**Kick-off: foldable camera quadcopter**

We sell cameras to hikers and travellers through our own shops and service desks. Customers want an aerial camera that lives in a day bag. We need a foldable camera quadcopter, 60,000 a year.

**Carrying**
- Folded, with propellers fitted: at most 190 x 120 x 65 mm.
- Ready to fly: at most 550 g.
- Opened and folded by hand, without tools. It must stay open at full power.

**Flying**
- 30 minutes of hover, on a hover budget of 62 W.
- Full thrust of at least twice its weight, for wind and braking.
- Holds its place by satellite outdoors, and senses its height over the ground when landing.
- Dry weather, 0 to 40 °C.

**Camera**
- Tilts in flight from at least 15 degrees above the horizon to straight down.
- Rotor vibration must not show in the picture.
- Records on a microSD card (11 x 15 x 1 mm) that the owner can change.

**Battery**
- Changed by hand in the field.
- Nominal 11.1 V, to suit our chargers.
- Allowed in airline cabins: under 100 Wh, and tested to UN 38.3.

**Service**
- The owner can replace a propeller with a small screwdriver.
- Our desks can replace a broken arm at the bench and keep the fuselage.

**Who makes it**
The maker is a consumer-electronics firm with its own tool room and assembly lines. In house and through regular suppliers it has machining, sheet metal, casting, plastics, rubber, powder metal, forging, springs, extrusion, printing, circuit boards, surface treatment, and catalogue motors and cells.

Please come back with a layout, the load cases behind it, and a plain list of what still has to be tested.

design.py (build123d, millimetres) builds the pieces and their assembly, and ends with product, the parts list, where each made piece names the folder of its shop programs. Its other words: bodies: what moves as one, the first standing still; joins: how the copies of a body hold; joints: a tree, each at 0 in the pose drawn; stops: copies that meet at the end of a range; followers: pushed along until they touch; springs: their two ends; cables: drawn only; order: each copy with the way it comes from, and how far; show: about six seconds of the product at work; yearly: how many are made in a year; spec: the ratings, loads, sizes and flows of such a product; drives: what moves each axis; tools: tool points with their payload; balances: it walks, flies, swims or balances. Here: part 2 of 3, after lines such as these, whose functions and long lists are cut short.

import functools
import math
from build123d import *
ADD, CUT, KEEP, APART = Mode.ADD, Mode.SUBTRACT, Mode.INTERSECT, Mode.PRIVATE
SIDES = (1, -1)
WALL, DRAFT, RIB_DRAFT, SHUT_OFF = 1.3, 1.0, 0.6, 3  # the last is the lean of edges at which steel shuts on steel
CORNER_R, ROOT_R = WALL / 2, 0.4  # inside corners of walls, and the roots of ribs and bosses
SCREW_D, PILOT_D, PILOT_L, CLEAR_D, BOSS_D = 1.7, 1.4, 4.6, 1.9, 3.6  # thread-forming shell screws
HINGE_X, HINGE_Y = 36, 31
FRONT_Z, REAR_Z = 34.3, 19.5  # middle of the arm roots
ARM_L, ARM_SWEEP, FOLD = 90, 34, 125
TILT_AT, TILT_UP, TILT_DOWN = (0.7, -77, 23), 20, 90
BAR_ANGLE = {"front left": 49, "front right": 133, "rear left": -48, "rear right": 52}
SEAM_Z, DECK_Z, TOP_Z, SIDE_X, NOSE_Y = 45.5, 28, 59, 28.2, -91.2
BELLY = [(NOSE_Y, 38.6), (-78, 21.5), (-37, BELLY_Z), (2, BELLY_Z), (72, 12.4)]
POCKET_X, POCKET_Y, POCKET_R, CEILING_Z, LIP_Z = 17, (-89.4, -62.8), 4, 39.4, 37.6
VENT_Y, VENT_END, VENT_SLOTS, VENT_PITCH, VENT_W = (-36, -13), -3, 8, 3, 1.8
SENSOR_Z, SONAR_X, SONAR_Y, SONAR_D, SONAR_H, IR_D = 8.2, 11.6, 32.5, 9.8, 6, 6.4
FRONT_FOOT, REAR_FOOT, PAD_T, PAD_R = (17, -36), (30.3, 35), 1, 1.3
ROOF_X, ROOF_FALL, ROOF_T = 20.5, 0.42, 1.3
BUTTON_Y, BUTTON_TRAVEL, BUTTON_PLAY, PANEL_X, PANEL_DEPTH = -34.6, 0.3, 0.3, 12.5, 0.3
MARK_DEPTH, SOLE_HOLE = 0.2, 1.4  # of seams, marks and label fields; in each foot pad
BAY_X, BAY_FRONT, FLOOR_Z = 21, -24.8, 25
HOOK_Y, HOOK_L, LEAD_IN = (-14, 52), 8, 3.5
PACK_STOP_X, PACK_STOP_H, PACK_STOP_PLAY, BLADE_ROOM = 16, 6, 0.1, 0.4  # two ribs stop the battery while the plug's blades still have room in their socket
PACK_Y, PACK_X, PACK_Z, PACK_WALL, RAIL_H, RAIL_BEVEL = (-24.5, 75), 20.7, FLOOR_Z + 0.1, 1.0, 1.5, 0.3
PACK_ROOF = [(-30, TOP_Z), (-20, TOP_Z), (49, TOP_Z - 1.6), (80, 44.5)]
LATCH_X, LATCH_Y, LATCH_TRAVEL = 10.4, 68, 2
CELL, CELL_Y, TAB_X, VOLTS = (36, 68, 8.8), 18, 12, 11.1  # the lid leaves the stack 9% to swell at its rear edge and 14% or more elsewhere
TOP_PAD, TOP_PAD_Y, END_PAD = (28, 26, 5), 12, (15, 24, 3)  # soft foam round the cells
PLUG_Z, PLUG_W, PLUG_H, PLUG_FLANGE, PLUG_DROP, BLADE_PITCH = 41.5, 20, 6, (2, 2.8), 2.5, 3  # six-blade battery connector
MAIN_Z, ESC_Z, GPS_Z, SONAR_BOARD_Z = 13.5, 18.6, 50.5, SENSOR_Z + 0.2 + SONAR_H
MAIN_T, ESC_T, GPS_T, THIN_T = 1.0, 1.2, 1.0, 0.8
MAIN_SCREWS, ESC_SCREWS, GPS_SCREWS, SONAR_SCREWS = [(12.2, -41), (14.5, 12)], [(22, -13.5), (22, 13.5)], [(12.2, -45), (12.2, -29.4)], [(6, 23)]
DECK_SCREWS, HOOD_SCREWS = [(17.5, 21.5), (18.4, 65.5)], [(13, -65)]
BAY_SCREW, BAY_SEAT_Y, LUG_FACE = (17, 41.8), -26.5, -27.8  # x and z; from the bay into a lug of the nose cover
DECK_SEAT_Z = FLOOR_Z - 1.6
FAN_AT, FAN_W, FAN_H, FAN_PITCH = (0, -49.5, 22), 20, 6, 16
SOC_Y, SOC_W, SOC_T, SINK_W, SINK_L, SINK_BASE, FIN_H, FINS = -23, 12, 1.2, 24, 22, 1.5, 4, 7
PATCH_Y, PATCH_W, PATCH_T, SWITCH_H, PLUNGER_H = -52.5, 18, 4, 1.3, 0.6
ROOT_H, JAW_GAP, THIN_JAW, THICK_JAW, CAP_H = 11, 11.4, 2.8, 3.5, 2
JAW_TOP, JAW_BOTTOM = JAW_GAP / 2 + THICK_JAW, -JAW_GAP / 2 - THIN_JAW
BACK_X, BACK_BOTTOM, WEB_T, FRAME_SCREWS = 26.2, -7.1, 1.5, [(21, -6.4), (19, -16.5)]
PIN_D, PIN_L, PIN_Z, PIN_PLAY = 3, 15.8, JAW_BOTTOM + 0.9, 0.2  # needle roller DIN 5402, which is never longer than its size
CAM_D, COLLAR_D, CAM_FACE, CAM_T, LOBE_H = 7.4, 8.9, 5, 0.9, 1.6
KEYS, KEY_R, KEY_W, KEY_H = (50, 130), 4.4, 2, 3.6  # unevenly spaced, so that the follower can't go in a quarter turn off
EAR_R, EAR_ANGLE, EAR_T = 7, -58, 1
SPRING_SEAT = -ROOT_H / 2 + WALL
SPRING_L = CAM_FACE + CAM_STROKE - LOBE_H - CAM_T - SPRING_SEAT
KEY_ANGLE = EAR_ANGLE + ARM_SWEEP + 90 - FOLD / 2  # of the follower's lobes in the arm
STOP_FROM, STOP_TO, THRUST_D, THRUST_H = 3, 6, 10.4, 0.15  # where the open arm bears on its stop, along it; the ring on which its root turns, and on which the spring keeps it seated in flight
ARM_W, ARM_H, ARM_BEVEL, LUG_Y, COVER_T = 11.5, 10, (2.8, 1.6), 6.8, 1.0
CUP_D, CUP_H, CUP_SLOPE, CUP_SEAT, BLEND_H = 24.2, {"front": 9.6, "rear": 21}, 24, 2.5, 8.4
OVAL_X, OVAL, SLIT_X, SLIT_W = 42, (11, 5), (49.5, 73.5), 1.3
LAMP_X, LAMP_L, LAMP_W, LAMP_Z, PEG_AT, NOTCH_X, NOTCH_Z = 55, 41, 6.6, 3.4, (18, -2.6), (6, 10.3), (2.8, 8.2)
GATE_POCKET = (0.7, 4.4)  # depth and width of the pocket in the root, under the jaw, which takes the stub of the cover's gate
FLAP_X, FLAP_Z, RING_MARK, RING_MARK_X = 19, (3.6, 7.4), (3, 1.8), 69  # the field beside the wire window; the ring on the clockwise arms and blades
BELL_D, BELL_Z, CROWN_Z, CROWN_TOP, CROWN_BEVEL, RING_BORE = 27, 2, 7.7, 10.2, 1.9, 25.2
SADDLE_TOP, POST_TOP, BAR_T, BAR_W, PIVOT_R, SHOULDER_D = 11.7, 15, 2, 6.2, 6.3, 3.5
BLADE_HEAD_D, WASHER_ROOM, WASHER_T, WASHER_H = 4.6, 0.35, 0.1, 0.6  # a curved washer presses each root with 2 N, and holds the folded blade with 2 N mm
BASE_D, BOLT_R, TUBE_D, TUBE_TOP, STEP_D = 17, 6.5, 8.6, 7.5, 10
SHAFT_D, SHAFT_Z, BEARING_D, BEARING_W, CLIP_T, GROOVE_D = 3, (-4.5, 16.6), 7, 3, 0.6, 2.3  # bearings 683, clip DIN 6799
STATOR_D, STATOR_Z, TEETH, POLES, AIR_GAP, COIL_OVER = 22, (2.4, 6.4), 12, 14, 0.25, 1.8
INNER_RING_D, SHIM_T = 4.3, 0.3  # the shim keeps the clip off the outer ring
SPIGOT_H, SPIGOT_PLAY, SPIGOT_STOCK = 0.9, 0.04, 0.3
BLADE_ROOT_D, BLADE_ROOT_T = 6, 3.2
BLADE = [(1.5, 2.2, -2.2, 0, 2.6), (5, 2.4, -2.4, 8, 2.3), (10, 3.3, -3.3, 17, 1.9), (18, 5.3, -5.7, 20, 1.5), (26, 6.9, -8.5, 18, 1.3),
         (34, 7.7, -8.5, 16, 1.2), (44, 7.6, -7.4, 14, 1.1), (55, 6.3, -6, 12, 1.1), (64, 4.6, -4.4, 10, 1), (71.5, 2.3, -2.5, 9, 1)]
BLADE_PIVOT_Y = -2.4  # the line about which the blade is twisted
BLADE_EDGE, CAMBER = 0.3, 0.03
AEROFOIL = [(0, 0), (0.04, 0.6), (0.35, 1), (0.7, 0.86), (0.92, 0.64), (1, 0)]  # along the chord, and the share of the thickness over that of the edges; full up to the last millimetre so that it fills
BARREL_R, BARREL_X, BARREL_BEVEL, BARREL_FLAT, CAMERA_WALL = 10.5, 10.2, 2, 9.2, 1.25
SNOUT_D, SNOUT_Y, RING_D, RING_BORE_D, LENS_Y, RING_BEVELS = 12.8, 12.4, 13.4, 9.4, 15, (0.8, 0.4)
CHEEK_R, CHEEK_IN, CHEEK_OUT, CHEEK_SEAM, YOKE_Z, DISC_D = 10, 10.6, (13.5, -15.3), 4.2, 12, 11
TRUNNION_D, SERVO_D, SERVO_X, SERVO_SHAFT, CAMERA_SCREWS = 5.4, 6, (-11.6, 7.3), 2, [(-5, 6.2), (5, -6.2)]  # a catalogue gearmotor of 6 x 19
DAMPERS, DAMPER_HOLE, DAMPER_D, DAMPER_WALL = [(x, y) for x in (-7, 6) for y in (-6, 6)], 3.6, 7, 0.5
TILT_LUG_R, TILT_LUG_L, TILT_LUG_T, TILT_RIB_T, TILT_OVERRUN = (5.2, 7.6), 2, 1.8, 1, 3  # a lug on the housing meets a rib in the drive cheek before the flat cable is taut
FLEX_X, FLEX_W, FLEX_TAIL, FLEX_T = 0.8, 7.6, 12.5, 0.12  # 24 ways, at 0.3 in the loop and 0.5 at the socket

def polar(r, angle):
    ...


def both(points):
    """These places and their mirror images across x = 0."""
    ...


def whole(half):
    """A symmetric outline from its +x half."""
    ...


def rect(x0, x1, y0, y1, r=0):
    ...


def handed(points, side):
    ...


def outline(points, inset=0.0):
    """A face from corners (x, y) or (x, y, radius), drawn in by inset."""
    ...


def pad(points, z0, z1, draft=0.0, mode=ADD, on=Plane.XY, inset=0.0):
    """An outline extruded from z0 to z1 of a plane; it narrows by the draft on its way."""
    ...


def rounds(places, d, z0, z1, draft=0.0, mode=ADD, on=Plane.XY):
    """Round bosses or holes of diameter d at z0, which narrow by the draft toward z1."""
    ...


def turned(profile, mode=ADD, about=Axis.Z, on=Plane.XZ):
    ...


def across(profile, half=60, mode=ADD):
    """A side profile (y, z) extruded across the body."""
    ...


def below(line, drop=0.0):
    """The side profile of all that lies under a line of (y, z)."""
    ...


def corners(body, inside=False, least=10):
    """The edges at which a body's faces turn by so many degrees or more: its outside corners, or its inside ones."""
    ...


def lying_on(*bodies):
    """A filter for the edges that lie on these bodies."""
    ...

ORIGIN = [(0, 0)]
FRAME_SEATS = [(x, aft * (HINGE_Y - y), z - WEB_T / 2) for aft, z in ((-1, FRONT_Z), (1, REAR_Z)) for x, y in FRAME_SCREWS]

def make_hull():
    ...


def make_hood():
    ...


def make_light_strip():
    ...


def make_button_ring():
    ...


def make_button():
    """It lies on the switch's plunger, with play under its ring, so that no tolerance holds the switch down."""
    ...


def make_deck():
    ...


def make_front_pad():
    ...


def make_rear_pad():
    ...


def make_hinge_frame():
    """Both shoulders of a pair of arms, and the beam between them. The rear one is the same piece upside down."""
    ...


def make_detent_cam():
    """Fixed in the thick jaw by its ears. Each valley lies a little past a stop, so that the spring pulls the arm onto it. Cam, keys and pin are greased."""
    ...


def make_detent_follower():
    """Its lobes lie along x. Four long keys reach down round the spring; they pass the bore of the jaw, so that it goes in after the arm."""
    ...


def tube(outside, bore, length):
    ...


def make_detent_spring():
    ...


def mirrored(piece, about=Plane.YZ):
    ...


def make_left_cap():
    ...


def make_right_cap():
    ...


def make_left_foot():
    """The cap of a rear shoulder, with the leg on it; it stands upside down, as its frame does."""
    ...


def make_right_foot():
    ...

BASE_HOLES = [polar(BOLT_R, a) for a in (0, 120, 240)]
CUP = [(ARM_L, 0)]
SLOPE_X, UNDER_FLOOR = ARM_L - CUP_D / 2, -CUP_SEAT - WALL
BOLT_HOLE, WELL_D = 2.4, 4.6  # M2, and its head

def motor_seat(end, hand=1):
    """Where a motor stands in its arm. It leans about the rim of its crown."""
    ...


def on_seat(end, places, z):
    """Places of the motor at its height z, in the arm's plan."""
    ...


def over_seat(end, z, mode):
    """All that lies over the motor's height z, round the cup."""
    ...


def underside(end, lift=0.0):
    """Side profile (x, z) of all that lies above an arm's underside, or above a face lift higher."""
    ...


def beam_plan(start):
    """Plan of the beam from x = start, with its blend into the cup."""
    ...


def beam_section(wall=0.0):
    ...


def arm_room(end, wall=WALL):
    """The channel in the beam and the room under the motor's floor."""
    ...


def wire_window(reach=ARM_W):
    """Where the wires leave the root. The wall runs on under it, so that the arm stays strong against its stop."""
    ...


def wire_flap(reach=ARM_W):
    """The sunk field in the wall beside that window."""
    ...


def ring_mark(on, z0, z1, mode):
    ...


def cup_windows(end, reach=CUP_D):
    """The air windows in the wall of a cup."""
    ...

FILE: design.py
@functools.cache
def arm(end):
    """An arm that folds toward +y. A front arm's detent opens upward, a rear one's downward."""
    top, r = CUP_H[end], ARM_W / 2
    floor = top - CUP_SEAT
    mouth, seat = (ROOT_H, WALL) if end == "front" else (0, ROOT_H - WALL)
    with BuildPart() as root:
        pad([(0, -r), (STOP_TO + 0.4, -r), (STOP_TO + 2, -LUG_Y), (9.5, -LUG_Y), (15, -r + 0.1), (15, r - 0.1), (0, r)], 0, ROOT_H, RIB_DRAFT)
        rounds(ORIGIN, ARM_W, 0, ROOT_H, RIB_DRAFT)
        pad([(-10, 0), (16, 0), (16, ARM_H - ARM_BEVEL[1] - 0.6), (9.5, ROOT_H), (-10, ROOT_H)], -10, 10, mode=KEEP, on=Plane.XZ)
    with BuildPart() as ledges:  # a boss and ribs on which the cover sits
        rounds([PEG_AT], BOSS_D, COVER_T, ARM_H, -DRAFT)
        pad(rect(PEG_AT[0] - 1.2, PEG_AT[0] + 1.2, -r, PEG_AT[1]), COVER_T, ARM_H, -RIB_DRAFT)
        pad(rect(NOTCH_X[0] - 0.5, PEG_AT[0], -r, -3.2), COVER_T, ARM_H, -RIB_DRAFT)  # the wall opposite the wire window and the roof over it are thicker
        pad(rect(NOTCH_X[0] - 0.5, PEG_AT[0], -r, r), NOTCH_Z[1], ARM_H)
        for x in (30, SLOPE_X - 8.8):
            for s in SIDES:
                pad(rect(x - 0.5, x + 0.5, s * r, s * (r - 2.1)), COVER_T, ARM_H, -RIB_DRAFT)
        extrude(Plane.YZ * beam_section(WALL / 2), ARM_L, dir=(1, 0, 0), mode=KEEP)
    with BuildPart() as well:
        rounds(CUP, CUP_D - 2 * WALL - 0.3, floor - 1, top + 1, -DRAFT)
        over_seat(end, -CUP_SEAT, KEEP)
        fillet(well.faces().sort_by(Axis.Z)[0].edges(), CORNER_R)
        for angle in (0, 120, 240):  # ribs that centre the motor's base
            centre = (*on_seat(end, ORIGIN, -CUP_SEAT / 2)[0], 0)
            pad(rect(BASE_D / 2 + 0.15, CUP_D / 2, -0.5, 0.5), floor - 1, top - 0.8, mode=CUT, on=Plane(centre, x_dir=(*polar(1, angle), 0), z_dir=(0, 0, 1)))
    with BuildPart() as piece:
        extrude(Plane.YZ.offset(6) * beam_section(), SLOPE_X + 1 - 6, dir=(1, 0, 0))
        if end == "front":  # the beam drops under the bell
            pad([(SLOPE_X - 5, ARM_H), (SLOPE_X - 1.6, top), (SLOPE_X + 2, top), (SLOPE_X + 2, 12), (SLOPE_X - 5, 12)], -8, 8, mode=CUT, on=Plane.XZ)
        add(root.part)
        pad(beam_plan(SLOPE_X - 6), 0, BLEND_H, DRAFT)
        rounds(CUP, CUP_D, 0, top + 1, DRAFT if end == "front" else RIB_DRAFT)
        over_seat(end, 0, CUT)
        pad(underside(end), -20, 20, mode=KEEP, on=Plane.XZ)
        add(arm_room(end), mode=CUT)
        add(well.part, mode=CUT)
        rounds(on_seat(end, BASE_HOLES, UNDER_FLOOR), BOLT_HOLE, floor - WALL - 0.5, floor + 0.5, mode=CUT)
        rounds(on_seat(end, ORIGIN, UNDER_FLOOR), BEARING_D + 0.6, floor - WALL - 0.5, floor + 0.5, mode=CUT)
        pad(rect(SLOPE_X + 2, ARM_L - BASE_D / 2 + 0.6, -2.4, 2.4, 0.6), floor - WALL - 0.5, floor + 0.5, mode=CUT)  # for the phase wires
        add(cup_windows(end), mode=CUT)
        rounds(ORIGIN, THRUST_D, seat, ROOT_H - mouth + math.copysign(THRUST_H, seat - mouth))
        rounds(ORIGIN, CAM_D + 0.1, seat, mouth, -RIB_DRAFT, CUT)  # detent pocket, keyways and pin hole
        for angle in KEYS:
            pad(rect(-KEY_R - 0.05, KEY_R + 0.05, -KEY_W / 2 - 0.04, KEY_W / 2 + 0.04, 0.2), seat + (mouth - seat) / 4, mouth, -RIB_DRAFT, CUT, Plane.XY.rotated((0, 0, KEY_ANGLE + angle)))
        rounds(ORIGIN, PIN_D + 0.15, -1, ROOT_H + 1, mode=CUT)
        add(ledges.part)
        add([wire_window(), wire_flap()], mode=CUT)
        rounds([PEG_AT], 1.6, COVER_T, COVER_T + 3, mode=CUT)
        pad(rect(NOTCH_X[0] - GATE_POCKET[0], NOTCH_X[0] + 1, -GATE_POCKET[1] / 2, GATE_POCKET[1] / 2, ROOT_R), 0, COVER_T + 0.3, DRAFT, CUT)
    return piece.part


def cover_wells(end):
    return on_seat(end, BASE_HOLES[1:], UNDER_FLOOR - 3)


@functools.cache
def arm_cover(end):
    """Held by two of the motor's screws. A peg locates its other end, which lies inside the jaw of the hinge."""
    floor, wells = CUP_H[end] + UNDER_FLOOR, cover_wells(end)
    with BuildPart() as heads:
        rounds(wells, WELL_D, floor, -1, -RIB_DRAFT)
        over_seat(end, UNDER_FLOOR - COVER_T, CUT)
    with BuildPart() as cover:
        pad(beam_plan(NOTCH_X[0] - WALL), 0, 14, inset=WALL + 0.12)
        rounds(CUP, CUP_D - 2 * WALL - (0.3 if end == "front" else 0.7), 0, 14)
        pad(underside(end, COVER_T), -20, 20, mode=CUT, on=Plane.XZ)
        rounds(wells, WELL_D + 1.8, floor + 0.5, 0, -RIB_DRAFT)
        over_seat(end, UNDER_FLOOR, CUT)
        pad(underside(end), -20, 20, mode=KEEP, on=Plane.XZ)
        add(heads.part, mode=CUT)
        rounds(on_seat(end, BASE_HOLES[1:], UNDER_FLOOR), BOLT_HOLE, floor - 2, floor + 1, mode=CUT)
        rounds([PEG_AT], 1.5, COVER_T, COVER_T + 2.8)
        extrude(lamp_windows(0.05), COVER_T, mode=CUT)
    return cover.part


def lamp_windows(grow=0.0):
    with BuildSketch() as windows:
        with Locations((OVAL_X, 0)):
            Ellipse(OVAL[0] / 2 + grow, OVAL[1] / 2 + grow)
        with Locations((sum(SLIT_X) / 2, 0)):
            SlotOverall(SLIT_X[1] - SLIT_X[0] + 2 * grow, SLIT_W + 2 * grow)
    return windows.sketch


def make_arm_lens():
    with BuildPart() as lens:
        extrude(lamp_windows(), COVER_T)
        pad(rect(LAMP_X - LAMP_L / 2, LAMP_X + LAMP_L / 2, -LAMP_W / 2, LAMP_W / 2, 0.5), COVER_T, COVER_T + 1.1)
        for s in SIDES:  # seats of the lamp board
            pad(rect(LAMP_X + s * (LAMP_L / 2 - 1.2), LAMP_X + s * LAMP_L / 2, -2.6, 2.6), COVER_T, LAMP_Z)
    return lens.part


def marked_arm(end):
    with BuildPart() as piece:
        add(arm(end))
        ring_mark(Plane((RING_MARK_X, 0, ARM_H)), -MARK_DEPTH, 1, CUT)
    return piece.part


def make_front_left_arm():
    return marked_arm("front")


def make_front_right_arm():
    return mirrored(arm("front"), Plane.XZ)


def make_rear_right_arm():
    return marked_arm("rear")


def make_rear_left_arm():
    return mirrored(arm("rear"), Plane.XZ)


def make_front_left_cover():
    return arm_cover("front")


def make_front_right_cover():
    return mirrored(arm_cover("front"), Plane.XZ)


def make_rear_right_cover():
    return arm_cover("rear")


def make_rear_left_cover():
    return mirrored(arm_cover("rear"), Plane.XZ)


# ---------------------------------------------------------------- motors and propellers
PIVOTS = both([(PIVOT_R, 0)])
SEAT_D, CAP_BORE, CROWN_INSIDE = BEARING_D - 0.01, SHAFT_D - 0.03, CROWN_TOP - WALL  # press fits


def make_motor_base():
    low, r = -CUP_SEAT, SEAT_D / 2
    with BuildPart() as base:
        turned([(r + 0.2, low), (BASE_D / 2 - 0.3, low), (BASE_D / 2, low + 0.3), (BASE_D / 2, 0), (STEP_D / 2, 0), (STEP_D / 2, STATOR_Z[0]), (TUBE_D / 2, STATOR_Z[0]),
                (TUBE_D / 2, TUBE_TOP - 0.2), (TUBE_D / 2 - 0.2, TUBE_TOP), (r + 0.2, TUBE_TOP), (r, TUBE_TOP - 0.2), (r, TUBE_TOP - BEARING_W), (3, TUBE_TOP - BEARING_W),
                (3, low + BEARING_W), (r, low + BEARING_W), (r, low + 0.2)])
        rounds(BASE_HOLES, 2, low, 0, mode=CUT)  # M2
    return base.part


TOOTH_W, YOKE_R, SHOE_T = 1.8, 5.8, 0.9


def make_stator_core():
    with BuildPart() as core:
        with BuildSketch(Plane.XY.offset(STATOR_Z[0])):
            Circle(STATOR_D / 2)
            Circle(STATOR_D / 2 - SHOE_T, mode=CUT)
            with PolarLocations(STATOR_D / 2, TEETH, 180 / TEETH):
                Rectangle(3, 1.1, mode=CUT)
            with PolarLocations(7.8, TEETH):
                Rectangle(5.2, TOOTH_W)
            Circle(YOKE_R)
            Circle(TUBE_D / 2 + 0.02, mode=CUT)
        extrude(amount=STATOR_Z[1] - STATOR_Z[0])
    return core.part


def make_winding():
    z0, z1 = STATOR_Z[0] - COIL_OVER, STATOR_Z[1] + COIL_OVER
    with BuildPart() as coil:
        loft([Plane.YZ.offset(r) * outline(rect(-w, w, z0 + less, z1 - less, w - 0.1)) for r, w, less in ((YOKE_R + 0.1, 1.4, 0.8), (9.7, 2.4, 0))], ruled=True)
        pad(rect(-TOOTH_W / 2, TOOTH_W / 2, *STATOR_Z), 5, 11, mode=CUT, on=Plane.YZ)
    with BuildPart() as winding:
        turned(rect(5.4, 6.5, z0 + 1, z0 + 1.6))
        with PolarLocations(0, TEETH):
            add(coil.part)
    return winding.part


def make_magnet_ring():
    with BuildPart() as ring:
        with BuildSketch(Plane.XY.offset(BELL_Z + 0.2)):
            Circle(RING_BORE / 2 - 0.03)
            Circle(STATOR_D / 2 + AIR_GAP, mode=CUT)
            with PolarLocations(STATOR_D / 2 + AIR_GAP, POLES):
                Rectangle(2, 0.9, mode=CUT)
        extrude(amount=CROWN_Z - SPIGOT_H - BELL_Z - 0.2)
    return ring.part


def make_flux_ring():
    with BuildPart() as ring:
        turned(rect(RING_BORE / 2, BELL_D / 2, BELL_Z, CROWN_Z))
        chamfer(ring.edges().filter_by(GeomType.CIRCLE).group_by(Axis.Z)[-1].sort_by(SortBy.RADIUS)[0], 0.2)
    return ring.part


def rotor_cap(machined=True):
    """The crown of the bell, with the saddle and post for the blades; as cast it has stock on its spigot, and no holes."""
    spigot, low = RING_BORE / 2 + (-SPIGOT_PLAY / 2 if machined else SPIGOT_STOCK), CROWN_Z - SPIGOT_H
    with BuildPart() as cap:
        turned([(0, TUBE_TOP), (2.1, TUBE_TOP), (2.1, TUBE_TOP + 0.3), (3.3, CROWN_INSIDE), (10.4, CROWN_INSIDE), (11.3, CROWN_INSIDE - 0.9), (11.5, low), (spigot - 0.2, low), (spigot, low + 0.2), (spigot, CROWN_Z),
                (BELL_D / 2, CROWN_Z), (BELL_D / 2, CROWN_TOP - CROWN_BEVEL), (BELL_D / 2 - CROWN_BEVEL, CROWN_TOP), (0, CROWN_TOP)])
        pad(rect(-PIVOT_R - BAR_W / 2, PIVOT_R + BAR_W / 2, -BAR_W / 2, BAR_W / 2, BAR_W / 2 - 0.1), CROWN_TOP, SADDLE_TOP, 3)
        rounds(ORIGIN, 5.8, SADDLE_TOP, POST_TOP, 2)
        for angle in (45, 135, 225, 315):
            pad(rect(6, 10.2, -0.8, 0.8, 0.7), CROWN_INSIDE - 0.01, CROWN_TOP + 0.01, -3, CUT, Plane.XY.rotated((0, 0, angle)))
        if machined:
            rounds(ORIGIN, CAP_BORE, 0, POST_TOP, mode=CUT)
            rounds(PIVOTS, 2, CROWN_INSIDE, SADDLE_TOP, mode=CUT)  # M2
    return cap.part


def make_rotor_cap():
    return rotor_cap()


GROOVE_Z = (-CUP_SEAT - SHIM_T - CLIP_T - 0.05, -CUP_SEAT - SHIM_T)


def make_motor_shaft():
    r, (z0, z1) = SHAFT_D / 2, SHAFT_Z
    with BuildPart() as shaft:
        turned([(0, z0), (r - 0.3, z0), (r, z0 + 0.3), (r, GROOVE_Z[0]), (GROOVE_D / 2, GROOVE_Z[0]), (GROOVE_D / 2, GROOVE_Z[1]), (r, GROOVE_Z[1]), (r, z1 - 0.3), (r - 0.3, z1), (0, z1)])
    return shaft.part


BAR_SEAT = POST_TOP + BAR_T - 0.6


def make_hub_bar():
    with BuildPart() as bar:
        with BuildSketch(Plane.XY.offset(POST_TOP)):
            SlotCenterToCenter(2 * PIVOT_R, BAR_W)
        extrude(amount=BAR_T)
        chamfer(bar.faces().sort_by(Axis.Z)[-1].edges(), 0.3)
        rounds(ORIGIN, SHAFT_D + 0.1, POST_TOP, POST_TOP + BAR_T, mode=CUT)
        rounds(PIVOTS, SHOULDER_D + 0.1, POST_TOP, POST_TOP + BAR_T, mode=CUT)
        rounds(PIVOTS, BLADE_HEAD_D + 0.1, BAR_SEAT, POST_TOP + BAR_T, mode=CUT)
        for side in SIDES:  # room for the washers
            pad(handed(rect(PIVOT_R - BAR_W / 2, PIVOT_R + BAR_W, -BAR_W, BAR_W), side), POST_TOP, POST_TOP + WASHER_ROOM, mode=CUT)
    return bar.part


def chord_point(row, y, rise=0.0):
    return Vector(row[0], y, (y - BLADE_PIVOT_Y) * math.tan(math.radians(row[3])) + rise)


def aerofoil(row):
    """A cambered section with a round nose and a thin trailing edge; toward the root it is a full oval."""
    _, lead, trail, _, thick = row
    edge, camber = (BLADE_EDGE, CAMBER * (lead - trail)) if thick < 2 else (thick - 1.2, 0)
    top, bottom = ([chord_point(row, lead + t * (trail - lead), 4 * t * (1 - t) * camber + s * (edge + share * (thick - edge)) / 2) for t, share in AEROFOIL] for s in SIDES)
    along = [math.sqrt(t) for t, _ in AEROFOIL]
    return Face(Wire([Edge.make_spline(top, parameters=along), Edge.make_line(top[-1], bottom[-1]), Edge.make_spline(bottom[::-1], parameters=[1 - t for t in along[::-1]]), Edge.make_line(bottom[0], top[0])]))


@functools.cache
def make_ccw_blade():
    with BuildPart() as blade:
        loft([aerofoil(row) for row in BLADE])
        rounds(ORIGIN, BLADE_ROOT_D, -BLADE_ROOT_T / 2, BLADE_ROOT_T / 2)
        rounds(ORIGIN, SHOULDER_D + 0.1, -2, 2, mode=CUT)
    return blade.part


def make_cw_blade():
    shank = BLADE[2]
    with BuildPart() as blade:
        add(make_ccw_blade())
        ring_mark(Plane(chord_point(shank, 0.5), z_dir=(0, *polar(1, 90 + shank[3] / 2))), 0.3, shank[4] / 2 + 2 * MARK_DEPTH, ADD)  # as on its arm
    return mirrored(blade.part, Plane.XZ)


def make_blade_washer():
    """Drawn at its free height: its crown lies under the hub bar, and its rim presses the blade's root."""
    r = BLADE_ROOT_D / 2
    with BuildPart() as washer:
        with BuildSketch(Plane.XZ):
            with BuildLine():
                arcs = [ThreePointArc((-r - 0.1, z), (0, z + WASHER_H - WASHER_T), (r + 0.1, z)) for z in (0, WASHER_T)]
                for end in (0, 1):
                    Line(arcs[0] @ end, arcs[1] @ end)
            make_face()
        extrude(amount=r + 1, both=True)
        turned(rect(SHOULDER_D / 2 + 0.05, r, -1, 1), KEEP)
    return washer.part


# ---------------------------------------------------------------- camera
FORWARD = Plane.XZ  # its z points along -y
MODULE_Y = SERVO_D / 2 + 0.3  # the back of the camera module, ahead of the axis


@functools.cache
def barrel(wall=0.0):
    """The camera's housing, or with a wall the room in it."""
    lean = BARREL_R * math.tan(math.radians(RIB_DRAFT))
    r, x, bevel = BARREL_R - wall, BARREL_X - wall, BARREL_BEVEL - 0.4 * wall
    with BuildPart() as body:
        turned([(-x, 0), (x, 0), (x, r - bevel), (x - bevel, r), (bevel - x, r), (-x, r - bevel)], about=Axis.X)
        pad(whole([(x - 1.2, wall - BARREL_FLAT), (x - lean, 1.2 + wall - BARREL_FLAT), (x, 0), (x - lean * 1.1, r + 1)]), -12, 12, mode=KEEP)
        rounds(ORIGIN, SNOUT_D - 2 * wall, 6, SNOUT_Y - wall, DRAFT, on=FORWARD)
    return body.part


def camera_half(way):
    """way: 1 the front half, -1 the back. They part in the plane of the axis and grip the servo between them."""
    with BuildPart() as inner:
        rounds(CAMERA_SCREWS, BOSS_D if way > 0 else 5.2, 0, way * 11, -RIB_DRAFT, on=FORWARD)
        for x in (-6.6, 6.1):
            pad(rect(x - 0.8, x + 0.8, -5.2, 5.2), 0, way * 11, -RIB_DRAFT, on=FORWARD)
        add(barrel(CAMERA_WALL / 2), mode=KEEP)
    with BuildPart() as half:
        add(barrel())
        add(barrel(CAMERA_WALL), mode=CUT)
        split(bisect_by=FORWARD, keep=Keep.TOP if way > 0 else Keep.BOTTOM)
        add(inner.part)
        add(servo_body(0.02), mode=CUT)
        rounds(ORIGIN, TRUNNION_D + 0.2, BARREL_X - 2, BARREL_X + 1, mode=CUT, on=Plane.YZ)
        if way > 0:
            rounds(CAMERA_SCREWS, 1.3, 0, 4.2, mode=CUT, on=FORWARD)
            rounds(ORIGIN, RING_BORE_D - 0.1, SNOUT_Y, LENS_Y - 0.8, on=FORWARD)
            rounds(ORIGIN, 7.1, 8, LENS_Y, mode=CUT, on=FORWARD)
            pad(rect(-BARREL_X - TILT_LUG_L, CAMERA_WALL / 2 - BARREL_X, -TILT_LUG_R[1], -TILT_LUG_R[0]), 0, TILT_LUG_T, DRAFT, on=FORWARD)
        else:
            pad(rect(FLEX_X - FLEX_W / 2 - 0.1, FLEX_X + FLEX_W / 2 + 0.1, BARREL_R - CAMERA_WALL - 0.1, 12), 0, -0.3, mode=CUT, on=FORWARD)  # the seam grips the flat cable
            rounds(CAMERA_SCREWS, 1.8, 0, -2, mode=CUT, on=FORWARD)
            rounds(CAMERA_SCREWS, 3.2, -1.2, -12, -RIB_DRAFT, CUT, FORWARD)
    return half.part


def make_camera_front():
    return camera_half(1)


def make_camera_back():
    return camera_half(-1)


def make_lens_ring():
    with BuildPart() as ring:
        turned(rect(RING_BORE_D / 2, RING_D / 2, SNOUT_Y, LENS_Y))
        for k, bevel in zip((-1, 0), RING_BEVELS):
            chamfer(ring.faces().sort_by(Axis.Z)[-1].edges().sort_by(SortBy.RADIUS)[k], bevel)
    return ring.part


def cheek_outline(top):
    return [(-CHEEK_R, top), (-CHEEK_R, -CHEEK_R, CHEEK_R - 0.1), (CHEEK_R, -CHEEK_R, CHEEK_R - 0.1), (CHEEK_R, top)]


YOKE_TOP = YOKE_Z + WALL
TONGUE = rect(CHEEK_OUT[1] + 1.5, -CHEEK_IN - 1.5, -6.5, 6.5)


def make_yoke():
    lean = math.tan(math.radians(RIB_DRAFT))
    with BuildPart() as yoke:
        pad(rect(CHEEK_OUT[1], CHEEK_OUT[0], -CHEEK_R, CHEEK_R), YOKE_TOP, -CHEEK_R, RIB_DRAFT, inset=-0.1)
        across([(-12, 20), (-12, 0), (-CHEEK_R, 0), (-CHEEK_R, -CHEEK_R, CHEEK_R - 0.1), (CHEEK_R, -CHEEK_R, CHEEK_R - 0.1), (CHEEK_R, 0), (12, 0), (12, 20)], mode=KEEP)
        for y0, y1, r in ((-12, 12, 5), (-CHEEK_R + WALL, 12, 0.6)):  # the arch at the front, and the room behind it
            pad(whole([(CHEEK_IN + 24 * lean - 0.1, -12), (CHEEK_IN - 0.1, YOKE_Z, r)]), -y0, -y1, mode=CUT, on=FORWARD)
        pad(rect(-20, 0, -12, 12), -12, CHEEK_SEAM, mode=CUT)
        pad(TONGUE, CHEEK_SEAM, YOKE_TOP, -RIB_DRAFT, CUT, inset=-0.05)
        rounds(DAMPERS, DAMPER_HOLE, YOKE_Z - 1, YOKE_TOP, mode=CUT)
        rounds(DAMPERS, DAMPER_HOLE + 0.6, YOKE_TOP, YOKE_TOP - 0.4, 45, CUT)
        rounds(ORIGIN, TRUNNION_D + 0.05, CHEEK_IN - 0.5, 20, mode=CUT, on=Plane.YZ)
        rounds(ORIGIN, DISC_D + 0.15, CHEEK_OUT[0] - 0.8, 20, mode=CUT, on=Plane.YZ)
    return yoke.part


def make_pivot_cap():
    x = CHEEK_OUT[0] - 0.8
    with BuildPart() as cap:
        rounds(ORIGIN, DISC_D, x, x + 1.1, 10, on=Plane.YZ)
        rounds(ORIGIN, TRUNNION_D, BARREL_X - 1.6, x, on=Plane.YZ)
        rounds(ORIGIN, TRUNNION_D - 2.4, BARREL_X - 1.6, x - 0.2, DRAFT, CUT, Plane.YZ)
        rounds(ORIGIN, 1.4, x + 1.1, x + 1.1 - MARK_DEPTH, mode=CUT, on=Plane.YZ)
    return cap.part


def d_shaft(grow, x0, x1, mode=ADD):
    with BuildSketch(Plane.YZ.offset(x0)) as section:
        Circle(SERVO_SHAFT / 2 + grow)
        with Locations((0, SERVO_SHAFT * 0.75 + grow)):
            Rectangle(2 * SERVO_SHAFT, SERVO_SHAFT, mode=CUT)
    return extrude(section.sketch, abs(x1 - x0), dir=(x1 - x0, 0, 0), mode=mode)


def make_drive_cheek():
    """The lower part of the yoke's thick cheek. The servo's shaft is bonded into it, and its tongue into the yoke."""
    x0, x1 = CHEEK_OUT[1] + 0.1, -CHEEK_IN - 0.1
    with BuildPart() as cheek:
        pad(cheek_outline(CHEEK_SEAM), x1, x0, RIB_DRAFT, on=Plane.YZ)
        pad(TONGUE, CHEEK_SEAM - 0.5, CHEEK_SEAM + 5)
        pad(cheek_outline(CHEEK_SEAM), x1, x0 + WALL, RIB_DRAFT, CUT, Plane.YZ, WALL)
        rounds(ORIGIN, 2 * CHEEK_SEAM - 0.2, x1, x0 + 1, on=Plane.YZ)
        pad(rect(-1.5, 1.5, 2, CHEEK_SEAM - 0.5), x1, x0 + 1, on=Plane.YZ)
        pad(rect(0, TILT_RIB_T, WALL / 2 - CHEEK_R, WALL / 2 - CHEEK_SEAM), x1, x0 + 1, -RIB_DRAFT, on=Plane.YZ.rotated((TILT_DOWN + TILT_OVERRUN, 0, 0)))  # the camera's stop
        rounds(ORIGIN, SERVO_D + 0.25, x1, SERVO_X[0] - 0.2, mode=CUT, on=Plane.YZ)
        d_shaft(0.02, x1, x0 + 0.9, CUT)
        with BuildPart(mode=CUT):  # the rim of the disc on its face
            rounds(ORIGIN, DISC_D + 1, x0, x0 + 0.25, on=Plane.YZ)
            rounds(ORIGIN, DISC_D - 1, x0, x0 + 0.25, mode=CUT, on=Plane.YZ)
    return cheek.part


DAMPER_GAP = CEILING_Z - TILT_AT[2] - YOKE_TOP


def make_damper():
    """A hollow ball of 30 Shore A between two necks. Its heads are hollow too, and fold as they are drawn through their holes."""
    neck, half, t = DAMPER_HOLE / 2, DAMPER_GAP / 2, DAMPER_WALL
    belly, head = half - 0.35, half + WALL
    outside = [(DAMPER_D / 2, belly, belly - 0.15), (neck + 0.6, belly), (neck + 0.6, half), (neck, half), (neck, head), (neck + 0.6, head), (neck + 0.6, head + 0.3), (neck, head + 0.9)]
    inside = [(neck - t, head + 0.9), (neck - t, belly - t), (DAMPER_D / 2 - t, belly - t, belly - t - 0.15)]
    upper = outside + inside
    with BuildPart() as damper:
        turned(upper + [(p[0], -p[1], *p[2:]) for p in upper[::-1]])
    return damper.part


def servo_body(grow=0.0):
    with BuildPart() as body:
        rounds(ORIGIN, SERVO_D + 2 * grow, SERVO_X[0] - grow, SERVO_X[1] + grow, on=Plane.YZ)
        pad(rect(-20, 20, -SERVO_D / 2 + 0.4 - grow, SERVO_D / 2 - 0.4 + grow), -5, 5, mode=KEEP)  # flats against turning
    return body.part


def make_servo_case():
    with BuildPart() as case:
        add(servo_body())
        rounds(ORIGIN, SERVO_SHAFT + 0.06, SERVO_X[0], SERVO_X[0] + 4, mode=CUT, on=Plane.YZ)
    return case.part


def make_servo_output():
    with BuildPart() as output:
        rounds(ORIGIN, SERVO_SHAFT, SERVO_X[0] + 3.95, SERVO_X[0] - 0.1, on=Plane.YZ)
        d_shaft(0, SERVO_X[0] - 0.1, CHEEK_OUT[1] + 1.1)
    return output.part


def make_camera_module():
    with BuildPart() as module:
        pad(rect(-4.3, 4.3, -4.2, 4.2, 0.5), MODULE_Y, MODULE_Y + 4, on=FORWARD)
        rounds(ORIGIN, 7, MODULE_Y + 4, LENS_Y - 1.4, on=FORWARD)
        rounds(ORIGIN, 5.6, LENS_Y - 1.4, LENS_Y - 2.2, 50, CUT, FORWARD)
        with Locations((0, 4.5 - LENS_Y, 0)):
            Sphere(2.8)
    return module.part


# ---------------------------------------------------------------- battery
PACK_PLAN = whole([(PACK_X, PACK_Y[0], 1.5), (PACK_X, PACK_Y[1] - 3), (PACK_X - 3, PACK_Y[1])])
PACK_DRAFT, PACK_TOP, PACK_PROUD = 1.8, 60, 0.08  # the case narrows from that height, at which it stands so far outside its plan
LATCH_Z, LATCH_H, LATCH_BODY, LATCH_PLAY = PACK_Z + PACK_WALL, 14, (13.3, 2.5), 0.1  # its half width and half depth, and the play at each face
THUMB_W, THUMB_Z, THUMB_RIB = 12, (LATCH_Z + LATCH_H - 6, LATCH_Z + LATCH_H), (0.7, 2)
WELD_RIDGE = 0.3  # the energy director on the case's rim, drawn square as the weld leaves it
LATCH_SPRING_Z, LATCH_SPRING_L = LATCH_Z + 1.5, 12
PACK_BOARD_Y, PACK_BOARD = -19.8, (36.6, 27)  # its front face, width and height
PLUG_WINDOW = rect(-PLUG_W / 2 + 1, PLUG_W / 2 - 1, PLUG_Z - 2.5, PLUG_Z + 2.5, 0.5)


def pack_body(wall=0.0):
    return pad(PACK_PLAN, PACK_TOP, PACK_Z + wall, PACK_DRAFT, APART, inset=wall - PACK_PROUD)


def pack_room():
    with BuildPart() as room:
        pad([p[:2] for p in PACK_PLAN], PACK_TOP, PACK_Z + PACK_WALL, PACK_DRAFT, inset=PACK_WALL - PACK_PROUD)
        fillet(corners(room.part).filter_by_position(Axis.Z, 0, TOP_Z), PACK_WALL / 2)
    return room.part

def thumb_notch(play=0.0):
    """The notch in the case's tail, across x and z, or what enters it with play."""
    half, low = THUMB_W / 2 + 0.2 - play, THUMB_Z[0] - 0.2
    return whole([(half, low), (half + (55 - low) * math.tan(math.radians(SHUT_OFF)), 55)])


def make_battery_case():
    x, front, back, top = LATCH_BODY[0] + LATCH_PLAY, LATCH_Y - LATCH_BODY[1] - LATCH_PLAY, LATCH_Y + LATCH_BODY[1] + LATCH_PLAY, THUMB_Z[1] + 1
    nose, tail, cells_end = PACK_Y[0] + 1.6, HOOK_Y[1] + 10, CELL_Y + CELL[1] / 2 + END_PAD[2]
    with BuildPart() as rails:  # they run under the hooks of the bay
        pad(rect(-PACK_X, PACK_X, nose, tail, 1), PACK_Z, PACK_Z + RAIL_H)
        chamfer(rails.faces().sort_by(Axis.Z)[0].edges(), RAIL_BEVEL)  # clears the rounded corners of the bay
        across([(nose, PACK_Z + 0.5), (nose + LEAD_IN + 1, PACK_Z + RAIL_H), (nose, PACK_Z + RAIL_H)], mode=CUT)
    with BuildPart() as ridge:
        add(pack_body((PACK_WALL - WELD_RIDGE) / 2))
        add(pack_body((PACK_WALL + WELD_RIDGE) / 2), mode=CUT)
        across(below(PACK_ROOF, ROOF_T), mode=KEEP)
    with BuildPart() as inner:  # guides of the latch and of the board, and the end stop of the cells
        pad(whole([(10, cells_end + 0.3), (10, cells_end + 4), (9, cells_end + 4), (9, cells_end + 1.3)]), LATCH_Z + END_PAD[1], PACK_Z, -RIB_DRAFT)
        for s in SIDES:
            pad(handed([(LATCH_X - 3, front), (x, front), (x, 76), (x + 1, 76), (x + 1, front - 1), (LATCH_X - 3, front - 1)], s), top, PACK_Z, -RIB_DRAFT)
            pad(handed(rect(LATCH_X - 2, LATCH_X - 1, back, 76), s), top, PACK_Z, -RIB_DRAFT)
            for y in (PACK_BOARD_Y - 1.25, PACK_BOARD_Y + THIN_T + 0.25):
                pad(handed(rect(16.9, 22, y, y + 1), s), 46, PACK_Z, -RIB_DRAFT)
        add(pack_body(PACK_WALL / 2), mode=KEEP)
    with BuildPart() as case:
        add(pack_body())
        add(rails.part)
        add(pack_room(), mode=CUT)
        across(below(PACK_ROOF, ROOF_T + WELD_RIDGE), mode=KEEP)
        add(ridge.part)
        add(inner.part)
        slot = PACK_BOARD_Y + THIN_T / 2  # its corners stay sharp for the board's edges
        fillet(corners(case.part, inside=True).filter_by(lying_on(inner.part)).filter_by(lambda edge: abs(edge.center().Y - slot) > THIN_T and edge.center().Z < top - 0.1), ROOT_R)
        for x in (LATCH_X, -LATCH_X):
            pad(rect(x - 2.2, x + 2.2, LATCH_Y - 1.4, LATCH_Y + 1.4), PACK_Z - 1, LATCH_Z + 0.1, mode=CUT)
        pad(thumb_notch(), -70, -78, mode=CUT, on=FORWARD)
        pad(PLUG_WINDOW, 22.4, 26, mode=CUT, on=FORWARD)
    return case.part


def lid_body(drop=0.0):
    with BuildPart() as body:
        across(below(PACK_ROOF, drop), 30)
        (y0, z0), (y1, z1) = PACK_ROOF[1:3]
        for s in SIDES:
            split(bisect_by=Plane((s * (ROOF_X + 0.3), y0, z0 - drop), z_dir=(s * ROOF_FALL, (z0 - z1) / (y1 - y0), 1)), keep=Keep.BOTTOM)
    return body.part


LID_PLAN = whole([(PACK_X, PACK_Y[0], 1.5), (PACK_X, -1), (25, 11), (25, 44), (PACK_X, 55), (PACK_X - 0.3, PACK_Y[1] - 3.3), (PACK_X - 3.3, PACK_Y[1] - 0.3)])


def make_battery_lid():
    spring_top = LATCH_SPRING_Z + LATCH_SPRING_L
    with BuildPart() as inner:  # spring post, tongue over the latch and locating lips
        rounds([(0, LATCH_Y)], 4, spring_top, 55, -RIB_DRAFT)
        rounds([(0, LATCH_Y)], 2.4, spring_top, spring_top - 2)
        with BuildPart():
            pad(rect(-THUMB_W, THUMB_W, PACK_Y[1] - 1.7, PACK_Y[1] - 0.65), THUMB_Z[1] + LATCH_TRAVEL, 55, -RIB_DRAFT)
            pad(thumb_notch(0.3), -70, -78, mode=KEEP, on=FORWARD)
        for s in SIDES:
            pad(handed(rect(PACK_X - 2.15, PACK_X - 1.15, -16, 46), s), TOP_Z - ROOF_T - 2.6, TOP_Z)
        pad(rect(-15, 15, PACK_Y[0] + 1.15, PACK_Y[0] + 2.15), TOP_Z - ROOF_T - 1.6, TOP_Z)
        add(lid_body(ROOF_T / 2), mode=KEEP)
    with BuildPart() as panel:
        pad(rect(-PANEL_X, PANEL_X, -29, 79), 40, 60)
        add(lid_body(PANEL_DEPTH), mode=CUT)
    with BuildPart() as lid:
        pad(LID_PLAN, 40, 60)
        add(lid_body(), mode=KEEP)
        add(lid_body(ROOF_T), mode=CUT)
        add(inner.part)
        add(panel.part, mode=CUT)
    return lid.part


def make_battery_latch():
    """Two teeth drop into the bay's floor; their ramps ride over it as the battery goes in, and a thumb under the ribs lifts them. It leans as its guides do."""
    (w, deep), top = LATCH_BODY, THUMB_Z[1]
    with BuildPart() as latch:
        pad(rect(-w, w, LATCH_Y - deep, LATCH_Y + deep, 0.5), top, LATCH_Z, RIB_DRAFT)
        chamfer(latch.faces().sort_by(Axis.Z)[0].edges(), ROOT_R - LATCH_PLAY)
        rounds([(0, LATCH_Y)], 6.8, top, LATCH_Z, RIB_DRAFT)
        pad(rect(-THUMB_W / 2, THUMB_W / 2, LATCH_Y + 2, PACK_Y[1] - 0.3), top, THUMB_Z[0], RIB_DRAFT)
        for k in (1, 2):
            pad(rect(0.5 - THUMB_W / 2, THUMB_W / 2 - 0.5, PACK_Y[1] - 1, PACK_Y[1] - 0.3 + k * THUMB_RIB[0]), top, THUMB_Z[0] + k * THUMB_RIB[1], RIB_DRAFT)
        rounds([(0, LATCH_Y)], 4.2, LATCH_SPRING_Z, top, -RIB_DRAFT, CUT)
        for s in SIDES:
            pad(handed(rect(3.5, w - 1.4, LATCH_Y - 1.2, LATCH_Y + 1.2, 0.3), s), LATCH_SPRING_Z, top, -RIB_DRAFT, CUT)
            pad([(LATCH_Y - 1.2, LATCH_Z + 0.5), (LATCH_Y - 1.2, FLOOR_Z + 0.3), (LATCH_Y + 0.7, FLOOR_Z - 1.2), (LATCH_Y + 1.2, FLOOR_Z - 1.2), (LATCH_Y + 1.2, LATCH_Z + 0.5)], s * (LATCH_X - 2), s * (LATCH_X + 2), on=Plane.YZ)
        pad(rect(-THUMB_W / 2 + WALL, THUMB_W / 2 - WALL, LATCH_Y + 3.5, PACK_Y[1] - 1.5, 0.3), THUMB_Z[0] + WALL, top, -RIB_DRAFT, CUT)
    return latch.part


LATCH_SPRING = (3.6, 0.35, 18, 10)  # outside, wire, free length, coils


def make_latch_spring():
    return tube(LATCH_SPRING[0], LATCH_SPRING[0] - 2 * LATCH_SPRING[1], LATCH_SPRING_L)


def slab(w, length, h, r=0.0):
    with BuildPart() as piece:
        pad(rect(-w / 2, w / 2, -length / 2, length / 2, r), 0, h)
    return piece.part


def make_cell():
    with BuildPart() as cell:
        pad(rect(-CELL[0] / 2, CELL[0] / 2, 0, CELL[2], 1.5), -CELL[1] / 2, CELL[1] / 2, on=FORWARD)
    return cell.part


def make_top_pad():
    return slab(*TOP_PAD, PAD_R)


def make_end_pad():
    return slab(*END_PAD, PAD_R)


BLADE_XS, SOCKET_FLOOR = [(k - 2.5) * BLADE_PITCH for k in range(6)], PACK_BOARD_Y - 0.3


def make_battery_plug():
    with BuildPart() as plug:
        pad(rect(-PLUG_W / 2, PLUG_W / 2, BAY_FRONT - 4.5, BAY_FRONT), PLUG_Z - PLUG_H / 2, PLUG_Z + PLUG_H / 2)
        pad(rect(-PLUG_W / 2 - PLUG_FLANGE[0], PLUG_W / 2 + PLUG_FLANGE[0], BAY_FRONT - PLUG_FLANGE[1], BAY_FRONT - WALL - 0.35), PLUG_Z - PLUG_H / 2, SEAM_Z - WALL - 0.1)
        for x in BLADE_XS:
            pad(rect(x - 0.3, x + 0.3, BAY_FRONT, SOCKET_FLOOR - BLADE_ROOM), PLUG_Z - 2, PLUG_Z + 2)
    return plug.part


def make_battery_socket():
    with BuildPart() as socket:
        pad(rect(-PLUG_W / 2, PLUG_W / 2, PACK_BOARD_Y - 3, PACK_BOARD_Y), PLUG_Z - PLUG_H / 2, PLUG_Z + PLUG_H / 2)
        for x in BLADE_XS:
            pad(rect(x - 0.3, x + 0.3, PACK_BOARD_Y - 3, SOCKET_FLOOR), PLUG_Z - 2.3, PLUG_Z + 2.3, mode=CUT)
    return socket.part


# ---------------------------------------------------------------- boards and what cools them
MAIN_OUTLINE = [(-18, -44, 1), (18, -44, 1), (18, -10, 1), (25.4, -10, 1), (25.4, 10, 1), (18, 10, 1), (18, 15.5, 1), (-18, 15.5, 1)]
ESC_OUTLINE = rect(-25, 25, -19.8, 17.5, 1.5)
GPS_OUTLINE = whole([(8, -79, 1), (8, -62.3, 1), (14.8, -62.3, 1), (14.8, -27, 1)])  # its tongue takes the compass away from the supply
SONAR_OUTLINE = whole([(12, 18.5, 1), (12, 25, 1), (17.5, 25, 1), (17.5, 38.5, 1)])
LAMP_OUTLINE = rect(-LAMP_L / 2, LAMP_L / 2, -LAMP_W / 2, LAMP_W / 2, 0.5)
PACK_OUTLINE = rect(-PACK_BOARD[0] / 2, PACK_BOARD[0] / 2, 0, PACK_BOARD[1], 1)


def board(points, thickness, screws=()):
    with BuildPart() as piece:
        pad(points, 0, thickness)
        if screws:
            rounds(both(screws), CLEAR_D, 0, thickness, mode=CUT)
    return piece.part


def make_main_board():
    return board(MAIN_OUTLINE, MAIN_T, MAIN_SCREWS)


def make_motor_board():
    return board(ESC_OUTLINE, ESC_T, ESC_SCREWS)


def make_satellite_board():
    return board(GPS_OUTLINE, GPS_T, GPS_SCREWS)


def make_sonar_board():
    return board(SONAR_OUTLINE, THIN_T, SONAR_SCREWS)


def make_lamp_board():
    return board(LAMP_OUTLINE, THIN_T)


def make_pack_board():
    return board(PACK_OUTLINE, THIN_T)


def sink_section():
    """Across x and z, fins downward from the base's top at z = 0."""
    pitch, points = (SINK_W - 1.1) / (FINS - 1), [(SINK_W / 2, 0), (-SINK_W / 2, 0)]
    for k in range(FINS):
        x = -SINK_W / 2 + k * pitch
        points += [(x, -SINK_BASE)] * (k > 0) + [(x, -SINK_BASE - FIN_H), (x + 1.1, -SINK_BASE - FIN_H)] + [(x + 1.1, -SINK_BASE)] * (k < FINS - 1)
    return points


def make_heat_sink():
    with BuildPart() as sink:
        pad(sink_section(), -SINK_L / 2, SINK_L / 2, on=FORWARD)
    return sink.part


def make_vent_mesh():
    with BuildPart() as mesh:
        pad(rect(-12.6, 12.6, VENT_Y[0] - 0.8, VENT_Y[1] + 1.5, 1), 0, 0.3)
        with Locations((0, sum(VENT_Y) / 2)), GridLocations(VENT_PITCH, 1.9, VENT_SLOTS, 12):
            Box(1.4, 1.4, 1, mode=CUT)
    return mesh.part


def make_fan():
    with BuildPart() as fan:
        pad(rect(-FAN_W / 2, FAN_W / 2, -FAN_W / 2, FAN_W / 2, 1.5), 0, FAN_H)
        rounds(ORIGIN, FAN_W - 1.6, 0, FAN_H, mode=CUT)
        rounds(both([(FAN_PITCH / 2, s * FAN_PITCH / 2) for s in SIDES]), CLEAR_D, 0, FAN_H, mode=CUT)
        rounds(ORIGIN, 9, 0, FAN_H - 0.4)
        with Locations((0, 0, 0.4)), PolarLocations(7, 3):
            Box(5.6, 1, 0.8)
        with Locations((0, 0, 3.4)), PolarLocations(6.3, 7):
            Box(4.6, 3.6, 0.5, rotation=(40, 0, 0))
    return fan.part


def make_transducer():
    with BuildPart() as can:
        rounds(ORIGIN, SONAR_D, 0, SONAR_H)
        rounds(ORIGIN, SONAR_D - 1.8, 0, 0.6, mode=CUT)
    return can.part


def disc(d, h):
    with BuildPart() as piece:
        rounds(ORIGIN, d, 0, h)
    return piece.part


def make_switch_body():
    with BuildPart() as switch:
        pad(rect(-2.1, 2.1, -1.6, 1.6, 0.3), 0, SWITCH_H)
        rounds(ORIGIN, 1.9, SWITCH_H - 0.6 - BUTTON_TRAVEL, SWITCH_H, mode=CUT)
    return switch.part


# ---------------------------------------------------------------- standard parts
def cross_recess(top, width, depth):
    for angle in (0, 90):
        pad([(-width / 2, top + 0.01), (width / 2, top + 0.01), (width / 5, top - depth), (-width / 5, top - depth)], -0.22, 0.22, mode=CUT, on=Plane.XZ.rotated((0, 0, angle)))


@functools.cache
def pan_screw(d, length, head, high, point):
    with BuildPart() as screw:
        turned([(0, -length), (0.1 * d if point > 1 else 0.38 * d, -length), (d / 2, point - length), (d / 2, 0), (head / 2, 0), (head / 2, 0.55 * high), (0.33 * head, high), (0, high)])
        cross_recess(high, 0.55 * head, 0.7 * high)
    return screw.part


def tapping(d, length):
    return pan_screw(d, length, round(1.9 * d, 1), 0.83 * d, 0.8 * d)


def make_sunk_screw():
    with BuildPart() as screw:
        turned([(0, -4), (0.5, -4), (0.8, -3.5), (0.8, -0.7), (1.5, 0), (0, 0)])
        cross_recess(0, 1.7, 0.6)
    return screw.part


BLADE_SHANK, BLADE_THREAD = BAR_SEAT - SADDLE_TOP, 2.7


def make_blade_screw():
    with BuildPart() as screw:
        turned([(0, -BLADE_SHANK - BLADE_THREAD), (0.8, -BLADE_SHANK - BLADE_THREAD), (1, 0.2 - BLADE_SHANK - BLADE_THREAD), (1, -BLADE_SHANK), (SHOULDER_D / 2, -BLADE_SHANK), (SHOULDER_D / 2, 0), (BLADE_HEAD_D / 2, 0),
                (BLADE_HEAD_D / 2, 0.7), (BLADE_HEAD_D / 2 - 0.5, 1.1), (0, 1.1)])
        cross_recess(1.1, 2.2, 0.9)
    return screw.part


def make_hinge_pin():
    with BuildPart() as pin:
        rounds(ORIGIN, PIN_D, 0, PIN_L)
        chamfer(pin.edges().filter_by(GeomType.CIRCLE), 0.2)
    return pin.part


def make_clip():
    with BuildPart() as clip:
        rounds(ORIGIN, 6, 0, CLIP_T)
        rounds(ORIGIN, GROOVE_D, 0, CLIP_T, mode=CUT)
        pad([(0, -0.97), (1, -0.97), (3.2, -1.7), (3.2, 1.7), (1, 0.97), (0, 0.97)], 0, CLIP_T, mode=CUT)
    return clip.part


# ---------------------------------------------------------------- where everything sits
FRAMES = {"front": Location((0, -HINGE_Y, FRONT_Z)), "rear": Location((0, HINGE_Y, REAR_Z), (180, 0, 0))}
FLIP = Rot(180, 0, 0)


class Corner:
    """One arm with its hinge, motor and propeller. The aircraft's left is +x."""

    def __init__(self, n, end, side):
        self.n, self.end, self.side = n, end, side
        self.name = f"{end} {'left' if side > 0 else 'right'}"
        self.title, self.aft = self.name.capitalize(), 1 if end == "rear" else -1
        self.hand = -side * self.aft  # 1: it folds anticlockwise, and its propeller turns clockwise
        self.heading = 90 - side * (90 - self.aft * ARM_SWEEP)
        self.hinge = FRAMES[end] * Pos(side * HINGE_X, 0, 0)
        self.arm = Pos(self.hinge.position) * Pos(0, 0, -ROOT_H / 2) * Rot(0, 0, self.heading)
        self.motor = self.arm * motor_seat(end, self.hand)
        self.rotor = self.motor * Rot(0, 0, BAR_ANGLE[self.name] - self.heading)
        self.blades = [self.rotor * Rot(0, 0, a) * Pos(PIVOT_R, 0, (SADDLE_TOP + POST_TOP) / 2) for a in (0, 180)]
        self.cam = self.hinge * Rot(0, 0, 90 - side * (90 - EAR_ANGLE))
        self.follower = self.hinge * Rot(0, 0, 90 - side * (90 + ARM_SWEEP - KEY_ANGLE)) * Pos(0, 0, SPRING_SEAT + SPRING_L)
        self.bearings = [self.motor * Pos(0, 0, z) for z in (-CUP_SEAT, TUBE_TOP - BEARING_W)]
        self.bolts = [self.motor * Pos(x, y, UNDER_FLOOR - COVER_T * (k > 0)) * FLIP for k, (x, y) in enumerate(BASE_HOLES)]


CORNERS = FL, FR, RL, RR = [Corner(n, end, side) for n, (end, side) in enumerate([(e, s) for e in FRAMES for s in SIDES], 1)]
CAMERA = Pos(TILT_AT)
SUNK_PLACES = [c.cam * Pos(s * EAR_R, 0, JAW_TOP + EAR_T) for c in CORNERS for s in SIDES if c.end == "front" or s < 0]
SHELL_SCREWS = {  # by what they hold
    "sonar": [Pos(x, y, SONAR_BOARD_Z + THIN_T) for x, y in both(SONAR_SCREWS)],
    "main": [Pos(x, y, MAIN_Z + MAIN_T) for x, y in both(MAIN_SCREWS)],
    "motor": [Pos(x, y, ESC_Z + ESC_T) for x, y in both(ESC_SCREWS)],
    "frames": [Pos(x, y, z + WEB_T) for x, y, z in both(FRAME_SEATS)],
    "satellite": [Pos(x, y, GPS_Z) * FLIP for x, y in both(GPS_SCREWS)],
    "bay": [Pos(x, BAY_SEAT_Y, z) * Rot(-90, 0, 0) for x, z in both([BAY_SCREW])],
    "deck": [Pos(x, y, DECK_SEAT_Z) for x, y in both(DECK_SCREWS)],
    "hood": [Pos(x, y, CEILING_Z) * FLIP for x, y in both(HOOD_SCREWS)],
}
TAIL_RISE = math.degrees(math.atan2(BELLY[4][1] - BELLY[3][1], BELLY[4][0] - BELLY[3][0]))
ANTENNA, ANTENNAS = (7, 18, 0.4), [Pos(0, TILT_AT[1], CEILING_Z + WALL), Pos(0, *BELLY[3]) * Rot(TAIL_RISE, 0, 0) * Pos(0, 55, WALL)]
STACK_TOP, THERMISTOR, THERMISTOR_Y = LATCH_Z + 3 * CELL[2], (4, 8, 0.5), -6
LINK_AT, LINK, LINK_SOCKET_H = (0, 0), (3.4, 8.2), 3  # stacking connector, 2 x 6 at 1.27 mm

if __name__ == "__main__":
    frame, cam, follower, detent_spring, pin = make_hinge_frame(), make_detent_cam(), make_detent_follower(), make_detent_spring(), make_hinge_pin()
    lens, lamp_board, base, core, winding = make_arm_lens(), make_lamp_board(), make_motor_base(), make_stator_core(), make_winding()
    cap, flux_ring, magnets, shaft, clip, bar = make_rotor_cap(), make_flux_ring(), make_magnet_ring(), make_motor_shaft(), make_clip(), make_hub_bar()
    outer_ring, inner_ring, shim = tube(BEARING_D, INNER_RING_D + 0.06, BEARING_W), tube(INNER_RING_D, SHAFT_D, BEARING_W), tube(INNER_RING_D - 0.1, SHAFT_D + 0.06, SHIM_T)
    cw_blade, ccw_blade, blade_washer, blade_screw, sunk_screw = make_cw_blade(), make_ccw_blade(), make_blade_washer(), make_blade_screw(), make_sunk_screw()
    front_pad, rear_pad, damper, cell, transducer, antenna = make_front_pad(), make_rear_pad(), make_damper(), make_cell(), make_transducer(), slab(*ANTENNA, 1)
    assembly = Compound(children=[
        Location() * make_hull(),  # Hull-1
        Location() * make_deck(),  # Bay deck-1
        Location() * make_hood(),  # Nose cover-1
        Location() * make_light_strip(),  # Light strip-1
        Location() * make_button_ring(),  # Button ring-1
        Location() * make_button(),  # Power button-1
        *[Pos(x, y, 0) * front_pad for x, y in both([FRONT_FOOT])],  # Front pad
        *[Pos(x, y, 0) * rear_pad for x, y in both([REAR_FOOT])],  # Rear pad
        *[place * frame for place in FRAMES.values()],  # Hinge frame
        FRAMES["front"] * make_left_cap(),  # Left shoulder cap-1
        FRAMES["front"] * make_right_cap(),  # Right shoulder cap-1
        FRAMES["rear"] * make_left_foot(),  # Left foot-1
        FRAMES["rear"] * make_right_foot(),  # Right foot-1
        *[c.cam * cam for c in CORNERS],  # Detent cam
        *[c.follower * follower for c in CORNERS],  # Detent follower
        *[c.hinge * Pos(0, 0, SPRING_SEAT) * detent_spring for c in CORNERS],  # Detent spring
        *[c.hinge * Pos(0, 0, PIN_Z + 0.05) * pin for c in CORNERS],  # Hinge pin
        *[place * sunk_screw for place in SUNK_PLACES],  # Cam screw
        *[c.cam * Pos(EAR_R, 0, JAW_TOP + 2 * EAR_T) * tapping(1.6, 5) for c in (RL, RR)],  # Foot screw
        FL.arm * make_front_left_arm(),  # Front left arm-1
        FR.arm * make_front_right_arm(),  # Front right arm-1
        RL.arm * make_rear_left_arm(),  # Rear left arm-1
        RR.arm * make_rear_right_arm(),  # Rear right arm-1
        FL.arm * make_front_left_cover(),  # Front left cover-1
        FR.arm * make_front_right_cover(),  # Front right cover-1
        RL.arm * make_rear_left_cover(),  # Rear left cover-1
        RR.arm * make_rear_right_cover(),  # Rear right cover-1
        *[c.arm * lens for c in CORNERS],  # Arm lens
        *[c.arm * Pos(LAMP_X, 0, LAMP_Z + THIN_T) * FLIP * lamp_board for c in CORNERS],  # Lamp board
        *[c.motor * base for c in CORNERS],  # Motor base
        *[c.motor * core for c in CORNERS],  # Stator core
        *[c.motor * winding for c in CORNERS],  # Stator winding
        *[place * outer_ring for c in CORNERS for place in c.bearings],  # Bearing outer ring
        *[place * inner_ring for c in CORNERS for place in c.bearings],  # Bearing inner ring
        *[c.bolts[0] * pan_screw(2, 4, 4, 1.6, 0.24) for c in CORNERS],  # Motor screw
        *[place * pan_screw(2, 5, 4, 1.6, 0.24) for c in CORNERS for place in c.bolts[1:]],  # Cover screw
        *[c.rotor * cap for c in CORNERS],  # Rotor cap
        *[c.rotor * flux_ring for c in CORNERS],  # Flux ring
        *[c.rotor * magnets for c in CORNERS],  # Magnet ring
        *[c.rotor * shaft for c in CORNERS],  # Motor shaft
        *[c.rotor * Pos(0, 0, GROOVE_Z[1]) * shim for c in CORNERS],  # Shaft shim
        *[c.rotor * Pos(0, 0, GROOVE_Z[0] + 0.03) * clip for c in CORNERS],  # Shaft clip
        *[c.rotor * bar for c in CORNERS],  # Hub bar
        *[place * cw_blade for c in (FL, RR) for place in c.blades],  # CW blade
        *[place * ccw_blade for c in (FR, RL) for place in c.blades],  # CCW blade
        *[c.rotor * Pos(x, y, POST_TOP + WASHER_ROOM - WASHER_H) * blade_washer for c in CORNERS for x, y in PIVOTS],  # Blade washer
        *[c.rotor * Pos(x, y, BAR_SEAT) * blade_screw for c in CORNERS for x, y in PIVOTS],  # Blade screw
        CAMERA * make_yoke(),  # Camera yoke-1
        CAMERA * make_drive_cheek(),  # Drive cheek-1
